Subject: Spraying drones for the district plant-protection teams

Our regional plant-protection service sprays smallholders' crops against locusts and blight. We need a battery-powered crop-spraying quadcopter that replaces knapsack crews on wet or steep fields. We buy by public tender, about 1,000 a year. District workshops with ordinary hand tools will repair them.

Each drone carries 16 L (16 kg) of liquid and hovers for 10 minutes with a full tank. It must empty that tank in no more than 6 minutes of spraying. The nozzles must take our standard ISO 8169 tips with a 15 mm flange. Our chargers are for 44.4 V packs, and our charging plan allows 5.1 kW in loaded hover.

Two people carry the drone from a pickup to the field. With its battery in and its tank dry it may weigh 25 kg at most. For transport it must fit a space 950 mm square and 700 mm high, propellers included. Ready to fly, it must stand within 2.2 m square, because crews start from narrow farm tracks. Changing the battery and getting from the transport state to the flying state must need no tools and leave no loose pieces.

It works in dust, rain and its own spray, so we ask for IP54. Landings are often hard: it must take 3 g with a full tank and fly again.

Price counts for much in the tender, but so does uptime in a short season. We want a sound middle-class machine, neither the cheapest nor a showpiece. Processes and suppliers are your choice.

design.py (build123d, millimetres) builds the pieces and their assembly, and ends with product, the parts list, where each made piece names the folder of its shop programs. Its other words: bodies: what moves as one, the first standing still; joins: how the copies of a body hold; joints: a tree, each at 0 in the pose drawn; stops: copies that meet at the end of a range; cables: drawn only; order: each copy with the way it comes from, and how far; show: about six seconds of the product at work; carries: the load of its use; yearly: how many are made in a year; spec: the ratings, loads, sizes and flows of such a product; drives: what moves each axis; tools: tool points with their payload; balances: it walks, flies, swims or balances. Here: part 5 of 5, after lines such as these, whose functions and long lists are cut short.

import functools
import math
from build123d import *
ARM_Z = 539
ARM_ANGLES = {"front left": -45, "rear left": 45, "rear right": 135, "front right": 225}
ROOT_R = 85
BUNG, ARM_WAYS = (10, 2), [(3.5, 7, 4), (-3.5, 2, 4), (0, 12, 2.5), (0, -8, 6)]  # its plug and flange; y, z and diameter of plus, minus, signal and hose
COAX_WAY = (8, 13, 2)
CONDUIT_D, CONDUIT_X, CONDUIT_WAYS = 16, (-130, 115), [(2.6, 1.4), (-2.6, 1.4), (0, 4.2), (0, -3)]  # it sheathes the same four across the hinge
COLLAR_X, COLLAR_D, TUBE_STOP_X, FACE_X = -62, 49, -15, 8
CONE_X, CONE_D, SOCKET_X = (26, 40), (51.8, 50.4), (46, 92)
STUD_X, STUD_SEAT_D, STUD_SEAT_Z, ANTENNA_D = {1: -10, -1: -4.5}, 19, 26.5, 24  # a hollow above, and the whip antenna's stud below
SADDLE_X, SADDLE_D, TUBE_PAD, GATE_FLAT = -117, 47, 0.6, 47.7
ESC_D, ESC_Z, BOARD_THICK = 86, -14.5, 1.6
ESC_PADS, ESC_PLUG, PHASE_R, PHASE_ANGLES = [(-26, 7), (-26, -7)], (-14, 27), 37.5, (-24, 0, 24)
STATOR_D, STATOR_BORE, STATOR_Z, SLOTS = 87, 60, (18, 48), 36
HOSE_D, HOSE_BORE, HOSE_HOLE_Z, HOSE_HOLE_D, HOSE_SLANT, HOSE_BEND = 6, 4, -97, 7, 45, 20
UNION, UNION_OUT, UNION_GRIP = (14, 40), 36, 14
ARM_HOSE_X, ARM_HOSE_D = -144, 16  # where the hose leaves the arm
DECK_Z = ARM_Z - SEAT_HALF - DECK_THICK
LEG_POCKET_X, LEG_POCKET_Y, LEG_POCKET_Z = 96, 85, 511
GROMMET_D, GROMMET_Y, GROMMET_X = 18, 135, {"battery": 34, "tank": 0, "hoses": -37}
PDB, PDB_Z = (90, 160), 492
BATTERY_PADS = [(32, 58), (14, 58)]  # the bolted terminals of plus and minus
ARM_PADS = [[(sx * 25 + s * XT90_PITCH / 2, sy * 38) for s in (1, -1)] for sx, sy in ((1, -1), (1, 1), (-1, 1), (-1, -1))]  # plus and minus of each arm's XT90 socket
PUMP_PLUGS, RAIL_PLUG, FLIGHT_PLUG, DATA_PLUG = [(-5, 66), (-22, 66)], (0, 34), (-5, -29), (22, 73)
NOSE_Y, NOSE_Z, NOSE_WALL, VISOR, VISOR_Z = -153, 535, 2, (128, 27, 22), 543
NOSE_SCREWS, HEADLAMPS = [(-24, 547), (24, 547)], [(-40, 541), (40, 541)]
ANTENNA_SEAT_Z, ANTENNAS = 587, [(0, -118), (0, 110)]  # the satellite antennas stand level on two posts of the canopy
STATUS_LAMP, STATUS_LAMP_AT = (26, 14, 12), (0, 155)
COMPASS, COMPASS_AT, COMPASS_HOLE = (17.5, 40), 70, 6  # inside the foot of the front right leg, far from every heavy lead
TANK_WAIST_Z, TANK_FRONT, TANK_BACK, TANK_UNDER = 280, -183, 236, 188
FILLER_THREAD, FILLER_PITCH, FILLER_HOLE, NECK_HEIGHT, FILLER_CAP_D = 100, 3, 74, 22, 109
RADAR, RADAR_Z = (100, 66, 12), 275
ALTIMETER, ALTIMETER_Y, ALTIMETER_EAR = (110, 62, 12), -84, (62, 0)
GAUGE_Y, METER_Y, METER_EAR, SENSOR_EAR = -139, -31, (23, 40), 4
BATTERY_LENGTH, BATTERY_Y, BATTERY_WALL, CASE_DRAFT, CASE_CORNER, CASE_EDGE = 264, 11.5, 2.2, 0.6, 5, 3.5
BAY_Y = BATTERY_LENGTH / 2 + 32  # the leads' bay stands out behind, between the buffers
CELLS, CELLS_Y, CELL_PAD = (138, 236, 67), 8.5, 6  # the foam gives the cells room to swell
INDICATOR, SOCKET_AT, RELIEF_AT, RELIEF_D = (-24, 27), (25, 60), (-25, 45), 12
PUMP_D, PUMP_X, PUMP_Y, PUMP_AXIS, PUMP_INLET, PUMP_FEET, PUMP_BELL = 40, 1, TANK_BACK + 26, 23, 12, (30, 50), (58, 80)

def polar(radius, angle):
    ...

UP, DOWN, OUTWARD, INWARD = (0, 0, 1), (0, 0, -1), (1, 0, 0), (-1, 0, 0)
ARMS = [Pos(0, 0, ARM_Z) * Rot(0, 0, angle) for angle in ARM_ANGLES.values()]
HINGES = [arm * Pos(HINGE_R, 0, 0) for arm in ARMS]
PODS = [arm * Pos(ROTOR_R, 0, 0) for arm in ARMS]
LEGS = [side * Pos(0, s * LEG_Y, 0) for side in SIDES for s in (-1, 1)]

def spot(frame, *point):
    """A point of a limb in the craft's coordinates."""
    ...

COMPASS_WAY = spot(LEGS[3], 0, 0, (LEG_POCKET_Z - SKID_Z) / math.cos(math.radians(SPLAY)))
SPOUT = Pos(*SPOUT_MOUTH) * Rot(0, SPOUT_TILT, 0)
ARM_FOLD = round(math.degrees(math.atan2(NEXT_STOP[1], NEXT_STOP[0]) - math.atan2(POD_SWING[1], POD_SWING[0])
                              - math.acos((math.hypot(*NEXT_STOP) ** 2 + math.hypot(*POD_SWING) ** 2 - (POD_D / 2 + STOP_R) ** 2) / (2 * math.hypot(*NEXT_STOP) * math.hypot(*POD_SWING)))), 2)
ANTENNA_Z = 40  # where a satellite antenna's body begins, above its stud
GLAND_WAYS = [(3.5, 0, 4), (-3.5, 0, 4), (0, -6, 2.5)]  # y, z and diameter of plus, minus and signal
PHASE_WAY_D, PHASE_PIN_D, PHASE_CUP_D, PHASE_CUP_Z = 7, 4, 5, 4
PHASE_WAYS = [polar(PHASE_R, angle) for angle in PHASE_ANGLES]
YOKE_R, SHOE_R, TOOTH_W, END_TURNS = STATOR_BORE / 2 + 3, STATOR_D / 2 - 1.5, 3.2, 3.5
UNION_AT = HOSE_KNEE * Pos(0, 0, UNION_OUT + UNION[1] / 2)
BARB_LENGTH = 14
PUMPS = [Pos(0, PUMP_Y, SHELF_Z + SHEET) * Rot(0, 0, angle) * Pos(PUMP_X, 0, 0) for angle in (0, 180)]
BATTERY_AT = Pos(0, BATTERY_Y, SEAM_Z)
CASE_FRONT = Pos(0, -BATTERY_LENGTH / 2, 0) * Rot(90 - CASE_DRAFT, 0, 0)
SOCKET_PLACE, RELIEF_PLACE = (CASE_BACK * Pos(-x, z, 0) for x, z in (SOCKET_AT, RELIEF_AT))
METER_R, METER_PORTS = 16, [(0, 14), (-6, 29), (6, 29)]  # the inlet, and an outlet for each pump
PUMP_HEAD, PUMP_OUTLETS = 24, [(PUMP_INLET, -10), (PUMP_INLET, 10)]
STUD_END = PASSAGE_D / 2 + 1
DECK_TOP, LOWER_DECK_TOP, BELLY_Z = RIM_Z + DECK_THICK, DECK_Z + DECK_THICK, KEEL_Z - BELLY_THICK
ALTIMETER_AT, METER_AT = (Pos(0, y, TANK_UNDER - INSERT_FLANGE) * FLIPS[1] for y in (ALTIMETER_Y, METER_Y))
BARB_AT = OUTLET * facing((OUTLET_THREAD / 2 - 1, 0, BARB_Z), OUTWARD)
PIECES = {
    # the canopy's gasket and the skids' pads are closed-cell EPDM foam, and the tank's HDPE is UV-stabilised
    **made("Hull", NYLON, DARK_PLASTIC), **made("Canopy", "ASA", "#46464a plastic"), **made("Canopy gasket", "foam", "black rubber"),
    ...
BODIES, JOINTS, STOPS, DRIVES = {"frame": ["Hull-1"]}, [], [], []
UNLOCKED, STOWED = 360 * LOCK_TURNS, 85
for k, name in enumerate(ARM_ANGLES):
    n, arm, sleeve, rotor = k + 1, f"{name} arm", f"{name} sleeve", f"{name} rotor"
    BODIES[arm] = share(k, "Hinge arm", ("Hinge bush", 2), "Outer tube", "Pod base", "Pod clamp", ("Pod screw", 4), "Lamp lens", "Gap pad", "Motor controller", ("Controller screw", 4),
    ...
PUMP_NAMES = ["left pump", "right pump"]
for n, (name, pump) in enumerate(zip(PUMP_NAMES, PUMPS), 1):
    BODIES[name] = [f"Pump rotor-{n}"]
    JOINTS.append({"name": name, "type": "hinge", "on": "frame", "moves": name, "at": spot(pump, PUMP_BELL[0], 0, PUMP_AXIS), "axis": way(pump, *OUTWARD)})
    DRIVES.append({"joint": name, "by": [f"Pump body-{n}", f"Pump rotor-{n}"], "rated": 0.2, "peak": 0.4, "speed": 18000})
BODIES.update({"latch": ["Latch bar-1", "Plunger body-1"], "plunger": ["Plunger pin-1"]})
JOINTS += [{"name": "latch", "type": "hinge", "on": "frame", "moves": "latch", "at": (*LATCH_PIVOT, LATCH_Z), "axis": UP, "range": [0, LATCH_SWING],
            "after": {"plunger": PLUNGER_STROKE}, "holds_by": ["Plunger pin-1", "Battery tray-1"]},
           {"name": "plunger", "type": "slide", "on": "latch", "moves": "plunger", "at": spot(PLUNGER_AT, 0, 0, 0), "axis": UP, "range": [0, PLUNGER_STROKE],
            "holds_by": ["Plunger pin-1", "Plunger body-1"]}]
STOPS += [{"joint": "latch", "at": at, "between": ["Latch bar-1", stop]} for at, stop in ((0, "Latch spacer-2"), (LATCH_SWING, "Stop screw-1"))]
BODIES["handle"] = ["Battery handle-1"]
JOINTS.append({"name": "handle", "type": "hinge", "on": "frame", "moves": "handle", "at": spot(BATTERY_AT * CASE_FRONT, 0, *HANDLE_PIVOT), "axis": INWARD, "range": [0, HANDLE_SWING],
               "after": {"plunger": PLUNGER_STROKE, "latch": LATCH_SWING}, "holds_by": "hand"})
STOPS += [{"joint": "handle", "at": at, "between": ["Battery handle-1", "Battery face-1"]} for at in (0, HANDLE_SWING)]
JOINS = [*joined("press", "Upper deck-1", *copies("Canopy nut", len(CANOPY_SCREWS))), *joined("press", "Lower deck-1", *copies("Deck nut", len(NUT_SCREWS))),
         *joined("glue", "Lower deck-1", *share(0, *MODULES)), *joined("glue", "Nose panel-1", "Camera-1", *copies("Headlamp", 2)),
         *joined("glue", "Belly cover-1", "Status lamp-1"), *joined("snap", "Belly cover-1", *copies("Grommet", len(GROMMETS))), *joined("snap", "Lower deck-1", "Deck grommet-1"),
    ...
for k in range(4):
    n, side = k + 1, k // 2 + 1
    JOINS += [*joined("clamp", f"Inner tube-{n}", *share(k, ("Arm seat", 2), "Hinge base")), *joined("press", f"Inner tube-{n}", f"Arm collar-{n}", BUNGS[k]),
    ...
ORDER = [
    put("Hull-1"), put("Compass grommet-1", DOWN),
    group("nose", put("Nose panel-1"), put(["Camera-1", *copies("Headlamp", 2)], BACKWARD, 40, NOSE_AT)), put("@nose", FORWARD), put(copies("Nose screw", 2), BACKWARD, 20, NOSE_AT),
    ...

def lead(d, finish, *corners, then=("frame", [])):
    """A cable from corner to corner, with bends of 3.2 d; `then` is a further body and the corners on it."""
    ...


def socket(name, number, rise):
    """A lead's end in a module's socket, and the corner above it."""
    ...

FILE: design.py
SLACK_X, SLACK_R, SLACK_TURNS, SLACK_STEPS = (CONDUIT_X[1] + 3, 266), 16.3, 1.8, 18


def slack(t, z):
    """Loose turns inside the outer tube, which pay out 80 mm when the arm is folded."""
    for n in range(SLACK_STEPS + 1):
        u = n / SLACK_STEPS
        radius = math.hypot(t, z) + (SLACK_R - math.hypot(t, z)) * min(1, 1.4 * math.sin(math.pi * u))
        yield SLACK_X[0] + u * (SLACK_X[1] - SLACK_X[0]), *polar(radius, math.degrees(math.atan2(z, t)) + 360 * SLACK_TURNS * u * u * (3 - 2 * u))


def along_arm(k, line, *in_pod):
    """From an inner tube's mouth through the conduit to corners in the pod: the part on the frame, and the part on the outer arm."""
    bung, (t, z) = ARM_WAYS[line][:2], CONDUIT_WAYS[line]
    return ([*(spot(ARMS[k], ROOT_R + x, *bung) for x in (-9, 30)), *(spot(HINGES[k], x, t, z) for x in (CONDUIT_X[0] - 15, TUBE_STOP_X))],
            (f"{list(ARM_ANGLES)[k]} arm", [*(spot(HINGES[k], *p) for p in ((SOCKET_X[0], t, z), *slack(t, z))), *(spot(PODS[k], *p) for p in in_pod)]))


RED, BLACK_LEAD, GREY_LEAD, WHITE_LEAD, CLEAR_HOSE = "red rubber", "black rubber", "grey rubber", "white rubber", "clear"
PDB_TOP, ESC_TOP, OVER_PDB, OVER_DECK, OVER_TANK = PDB_Z + BOARD_THICK, ESC_Z + BOARD_THICK, DECK_Z - 4, ARM_Z + 10, 349
OVER_BATTERY, BEHIND_BATTERY = 428, BATTERY_Y + BAY_Y + 12
CABLES = []
for k, name in enumerate(ARM_ANGLES):
    sx, sy = (math.copysign(1, c) for c in spot(ARMS[k], 1, 0, 0)[:2])
    # slit corrugated PA6 conduit sheathes leads and hose across the hinge; its inner end is tied to the leads, which the bung grips,
    # and its outer end slides in the tube, so that it pushes their slack back as the arm opens
    CABLES.append(lead(CONDUIT_D, "black plastic", *(spot(HINGES[k], x, 0, 0) for x in (CONDUIT_X[0], TUBE_STOP_X)),
                       then=(f"{name} arm", [spot(HINGES[k], x, 0, 0) for x in (SOCKET_X[0], CONDUIT_X[1])])))
    for line, (finish, pad, (u, v), (t, level, d)) in enumerate(zip((RED, BLACK_LEAD), ARM_PADS[k], ESC_PADS, GLAND_WAYS)):
        inner, outer = along_arm(k, line, (SADDLE_X, t, level), (u, t, level), (u, v, ESC_TOP))
        CABLES.append(lead(d, finish, (*pad, PDB_TOP), (*pad, ARM_Z + ARM_WAYS[line][1]), *inner, then=outer))
    t, level, d = GLAND_WAYS[2]
    inner, outer = along_arm(k, 2, (SADDLE_X, *CONDUIT_WAYS[2]), (-60, t, level), (-39, t, level), (-30, 15, level), (*ESC_PLUG, 2), (*ESC_PLUG, ESC_TOP))
    CABLES.append(lead(d, GREY_LEAD, *socket("Flight controller", (4, 9, 5, 0)[k], ARM_Z + ARM_WAYS[2][1]), *inner, then=outer))
    for pin in PHASE_WAYS:
        phase = lead(4, BLACK_LEAD, spot(PODS[k], *pin, PHASE_CUP_Z), spot(PODS[k], *pin, STATOR_Z[0] - END_TURNS))
        CABLES.append({**phase, "through": [[f"{name} arm", *station[1:]] for station in phase["through"]]})
    # a hose from the pump, through body and arm, to the union
    outlet = spot(PUMPS[k // 2], *PUMP_OUTLETS[k % 2], 2 * PUMP_AXIS)
    x, y, level, middle = GROMMET_X["hoses"] + 3.05 * sx, GROMMET_Y + 3.05 * sy, OVER_BATTERY + 8 + 6.2 * k, spot(ARMS[k], 11, 0, 7)
    union_end = spot(UNION_AT, 0, 0, UNION[1] / 2 - UNION_GRIP)
    inner, outer = along_arm(k, 3, (ARM_HOSE_X - 17, *CONDUIT_WAYS[3]), (ARM_HOSE_X + 12, 0, -32), (union_end[0] + union_end[2] + 32, 0, -32), union_end)
    CABLES.append(lead(HOSE_D, CLEAR_HOSE, outlet, (*outlet[:2], OVER_TANK), (x, BEHIND_BATTERY, level), (x, y, level), (x, y, OVER_DECK), (middle[0], 76, OVER_DECK), middle,
                       *inner, then=outer))

# the pack's leads run from the board on its end through the bay into the socket's solder cups
PACK_FRONT, PACK_END, PLUG_RISE = *(BATTERY_Y + CELLS_Y + s * CELLS[1] / 2 for s in (-1, 1)), 51
for finish, pad, s in zip((RED, BLACK_LEAD), BATTERY_PADS, (1, -1)):
    (x, y, z), through = spot(BATTERY_AT * SOCKET_PLACE, -3.6 * s, 0, 20), GROMMET_X["battery"] + 3.6 * s
    CABLES.append(lead(7, finish, (x, PACK_END, z), (x, y - 28, z)))
    CABLES.append(lead(7, finish, (x, y, z), (x, y + 24, z), (x, y + 24, z + PLUG_RISE), (through, GROMMET_Y, z + PLUG_RISE), (through, GROMMET_Y, OVER_PDB - 1),
                       (pad[0], pad[1] + 26, OVER_PDB - 1), (*pad, PDB_TOP)))
    x, y, z = spot(BATTERY_AT * CASE_FRONT * Pos(*INDICATOR), s, 0, -6)
    CABLES.append(lead(1.5, finish, (x, PACK_FRONT, z), (x, y, z)))
(x, y, z), through = spot(BATTERY_AT * SOCKET_PLACE, 0, -6, 20), (GROMMET_X["battery"], GROMMET_Y + 5.5)
CABLES += [lead(2.5, GREY_LEAD, (x, PACK_END, z), (x, y - 28, z)),
           lead(2.5, GREY_LEAD, (x, y, z), (x, y + 30, z), (x, y + 30, z + PLUG_RISE + 14), (*through, z + PLUG_RISE + 14), (*through, OVER_PDB - 7), (*DATA_PLUG, OVER_PDB - 7), (*DATA_PLUG, PDB_TOP)),
           lead(3, GREY_LEAD, spot(LEGS[3], 0, 0, COMPASS_AT + COMPASS[1] + 4), (*COMPASS_WAY[:2], LEG_POCKET_Z - 2), (*COMPASS_WAY[:2], ARM_Z - 9), (-105, -20, ARM_Z - 9),
                (-45, 26, OVER_DECK - 4), (-8, 30, OVER_DECK - 4), *socket("Flight controller", 8, OVER_DECK - 4)[::-1]),
           lead(3, GREY_LEAD, (*FLIGHT_PLUG, PDB_TOP), (*FLIGHT_PLUG, OVER_DECK + 4), *socket("Flight controller", 1, OVER_DECK + 4)[::-1])]
for pump, plug, x, feed, z in zip(PUMPS, PUMP_PLUGS, (3, -3), METER_PORTS[1:], (180, 171)):
    motor, inlet, port = spot(pump, PUMP_FEET[1], 0, PUMP_AXIS + PUMP_D / 2), spot(pump, PUMP_INLET, 0, -3), spot(METER_AT, METER_R + 3, *feed)
    CABLES += [lead(4, BLACK_LEAD, (*plug, PDB_TOP), (*plug, OVER_PDB), (x, GROMMET_Y, OVER_PDB), (x, GROMMET_Y, OVER_BATTERY), (x, BEHIND_BATTERY, OVER_BATTERY),
                    (x, TANK_BACK - 15, OVER_TANK + 15), (*motor[:2], OVER_TANK), motor),
               lead(9, CLEAR_HOSE, port, (122 + feed[0], port[1], 182), (122 + feed[0], inlet[1], z), (*inlet[:2], z), inlet)]
sump, port = spot(BARB_AT, 0, 0, 3), spot(METER_AT, METER_R + 3, *METER_PORTS[0])
SENSOR_Z, RADAR_LEAD_Y = TANK_UNDER - 9, TANK_FRONT - 6
CABLES += [lead(9, CLEAR_HOSE, sump, (96, *sump[1:]), (108, 70, 178), (108, *port[1:]), port),
           lead(3, GREY_LEAD, (*RAIL_PLUG, PDB_TOP), (*RAIL_PLUG, OVER_DECK), *socket("CAN hub", 2, OVER_DECK)[::-1]),
           *(lead(3, GREY_LEAD, *socket(*start, OVER_DECK), *socket(*end, OVER_DECK)[::-1])
             for start, end in ((("CAN hub", 0), ("Flight controller", 3)), (("Flight controller", 2), ("Radio receiver", 4)), (("Flight controller", 7), ("RTK receiver", 1)))),
           lead(3, GREY_LEAD, *socket("Radio receiver", 1, OVER_DECK), (0, -130, OVER_DECK), (0, -142, NOSE_Z), (0, NOSE_Y - 10, NOSE_Z)),
           *(lead(2, GREY_LEAD, *socket("CAN hub", 1, OVER_DECK), (x / 2, -45, OVER_DECK), (x / 2, -110, z), (x, -135, z), (x, NOSE_Y - 10, z)) for x, z in HEADLAMPS),
           lead(2, GREY_LEAD, *socket("Flight controller", 6, OVER_DECK), (-9, 55, OVER_DECK), (-9, 55, OVER_PDB), (0, GROMMET_Y + 5, OVER_PDB), (0, GROMMET_Y + 5, BELLY_Z - 8),
                (0, STATUS_LAMP_AT[1] - STATUS_LAMP[1] / 2, BELLY_Z - 8)),
           lead(3, WHITE_LEAD, *socket("CAN hub", 3, OVER_DECK), (8, 52, OVER_DECK), (8, 52, OVER_PDB), (0, GROMMET_Y - 4, OVER_PDB), (0, GROMMET_Y - 4, OVER_BATTERY - 4),
                (0, BEHIND_BATTERY - 3, OVER_BATTERY - 4), (0, TANK_BACK - 22, OVER_TANK + 12), (70, TANK_BACK + 5, OVER_TANK), (96, TANK_BACK + 3, 305),
                (96, TANK_BACK + 3, 190), (121, 150, 190), (121, ALTIMETER_Y + 18, 190), (ALTIMETER[0] / 2, ALTIMETER_Y + 18, SENSOR_Z)),
           lead(3, BLACK_LEAD, (0, ALTIMETER_Y + ALTIMETER[1] / 2, SENSOR_Z), (0, METER_Y - METER_R, SENSOR_Z)),
           lead(3, BLACK_LEAD, (0, ALTIMETER_Y - ALTIMETER[1] / 2, SENSOR_Z), (0, GAUGE_Y + 11.5, SENSOR_Z)),
           lead(3, WHITE_LEAD, (0, GAUGE_Y - 11.5, SENSOR_Z), (0, -164, SENSOR_Z), (0, RADAR_LEAD_Y, 228), (0, RADAR_LEAD_Y, RADAR_Z - RADAR[1] / 2))]
(t, z, d), x, under_deck = COAX_WAY, STUD_X[-1], ARM_Z + 17
CABLES += [lead(d, BLACK_LEAD, *(spot(HINGES[2], *p) for p in ((x, 0, -STUD_END), (x, 0, -z), (x - 25, t, -z))),
                spot(ARMS[2], ROOT_R - 9, t, -z), spot(ARMS[2], 45, 0, 14), *socket("Radio receiver", 3, ARM_Z + 14)[::-1]),
           *(lead(d, BLACK_LEAD, (*at, ANTENNA_SEAT_Z - ANTENNA_Z + STUD_END), (*at, under_deck), *socket("RTK receiver", number, under_deck)[::-1])
             for at, number in zip(ANTENNAS, (3, 6)))]


def all_arms(joint, value):
    return {f"{name} {joint}": value for name in ARM_ANGLES}


def spraying(turns):
    return {"move": {**all_arms("rotor", 360 * turns), **{name: 360 * turns for name in PUMP_NAMES}}, "light": True, "seconds": 2, "steady": True}


product = {
    "name": "Crop-spraying quadcopter, 16 L",
    "yearly": 1000,
    "pieces": PIECES,
    "bodies": BODIES,
    "joins": JOINS,
    "joints": JOINTS,
    "stops": STOPS,
    "drives": DRIVES,
    "tools": [{"on": "Tank-1", "at": [0, 25, 260], "payload_kg": 16}],
    "balances": True,
    # 44.4 V: cell pack (fused, 22 Ah) -> socket and plug -> two 6 AWG leads -> ring lugs on the distribution board's 250 A terminals; 110 A in loaded hover, 280 A for seconds
    #   the pack's own board balances the cells, lights the charge lamp while it is awake, and reports cells and temperature by the plug's data pins and a CAN lead
    #   each motor: an XT90 plug, two 12 AWG leads (28 A, 70 A peak) and a signal lead from the flight controller -> its 80 A controller in the pod -> three bullet plugs and 12 AWG leads;
    #   the signal lead has its own ground and ends in two opto-couplers, throttle and report, so that no motor current returns through the flight controller
    #   the controller reads the rotor's place from the windings, limits current and heat by its shunt and thermistor, and lights the pod's green lamp; there is no brake and no encoder
    #   each pump: one four-core lead (1.4 A, fused, and CAN) from the distribution board to the driver inside it
    # 12 V for flight, 1.2 A: either of two 3 A converters on the distribution board, through diodes -> its own lead -> flight controller,
    #   which feeds radio, RTK receiver, status lamp and the compass in the leg; the radio feeds the camera, and three coaxial leads reach the antennas
    # 12 V for the rest, 0.8 A: the second converter -> two fuses of 1 A -> CAN hub -> headlamps, and the chain of height radar, flowmeter, level gauge and obstacle radar
    # Stop: the pilot disarms by radio, every drive stops when its signal fails, and pulling the battery plug isolates the craft
    "cables": CABLES,
    "order": ORDER,
    "carries": [{"on": ["Tank-1"], "newtons": 157}],  # the liquid; battery, pumps and sensors load the tank by their own weight
    "show": [spraying(3),
             {"move": {**all_arms("lock", UNLOCKED), **all_arms("blade 1", STOWED), **all_arms("blade 2", -STOWED)}, "seconds": 0.8},
             {"move": all_arms("fold", ARM_FOLD), "seconds": 1.2}, {"move": all_arms("fold", 0), "seconds": 1.2},
             {"move": {**all_arms("lock", 0), **all_arms("blade 1", 0), **all_arms("blade 2", 0)}, "seconds": 0.8},
             spraying(3)],
    # bungs close the arms and the belly drains; sealant closes the seams of hull, belly cover and pods and the grommets, and the boards are varnished; neither is drawn
    "spec": {"grams": 23600, "volts": 44.4, "watts": 5100, "ip": 54, "run_hours": 0.17,
             # a rotor's full thrust, and the liquid in a landing of 3 g
             "loads": [{"on": "Upper hub-1", "newtons": 200, "way": UP}, {"on": "Tank-1", "newtons": 470, "way": DOWN}],
             "flows": [{"of": "water", "bar": 0.03, "in": spot(SPOUT, 0, 0, NECK_HEIGHT / 2), "out": spot(BARB_AT, 0, 0, BARB_LENGTH - 2), "bore": 4}]},
}
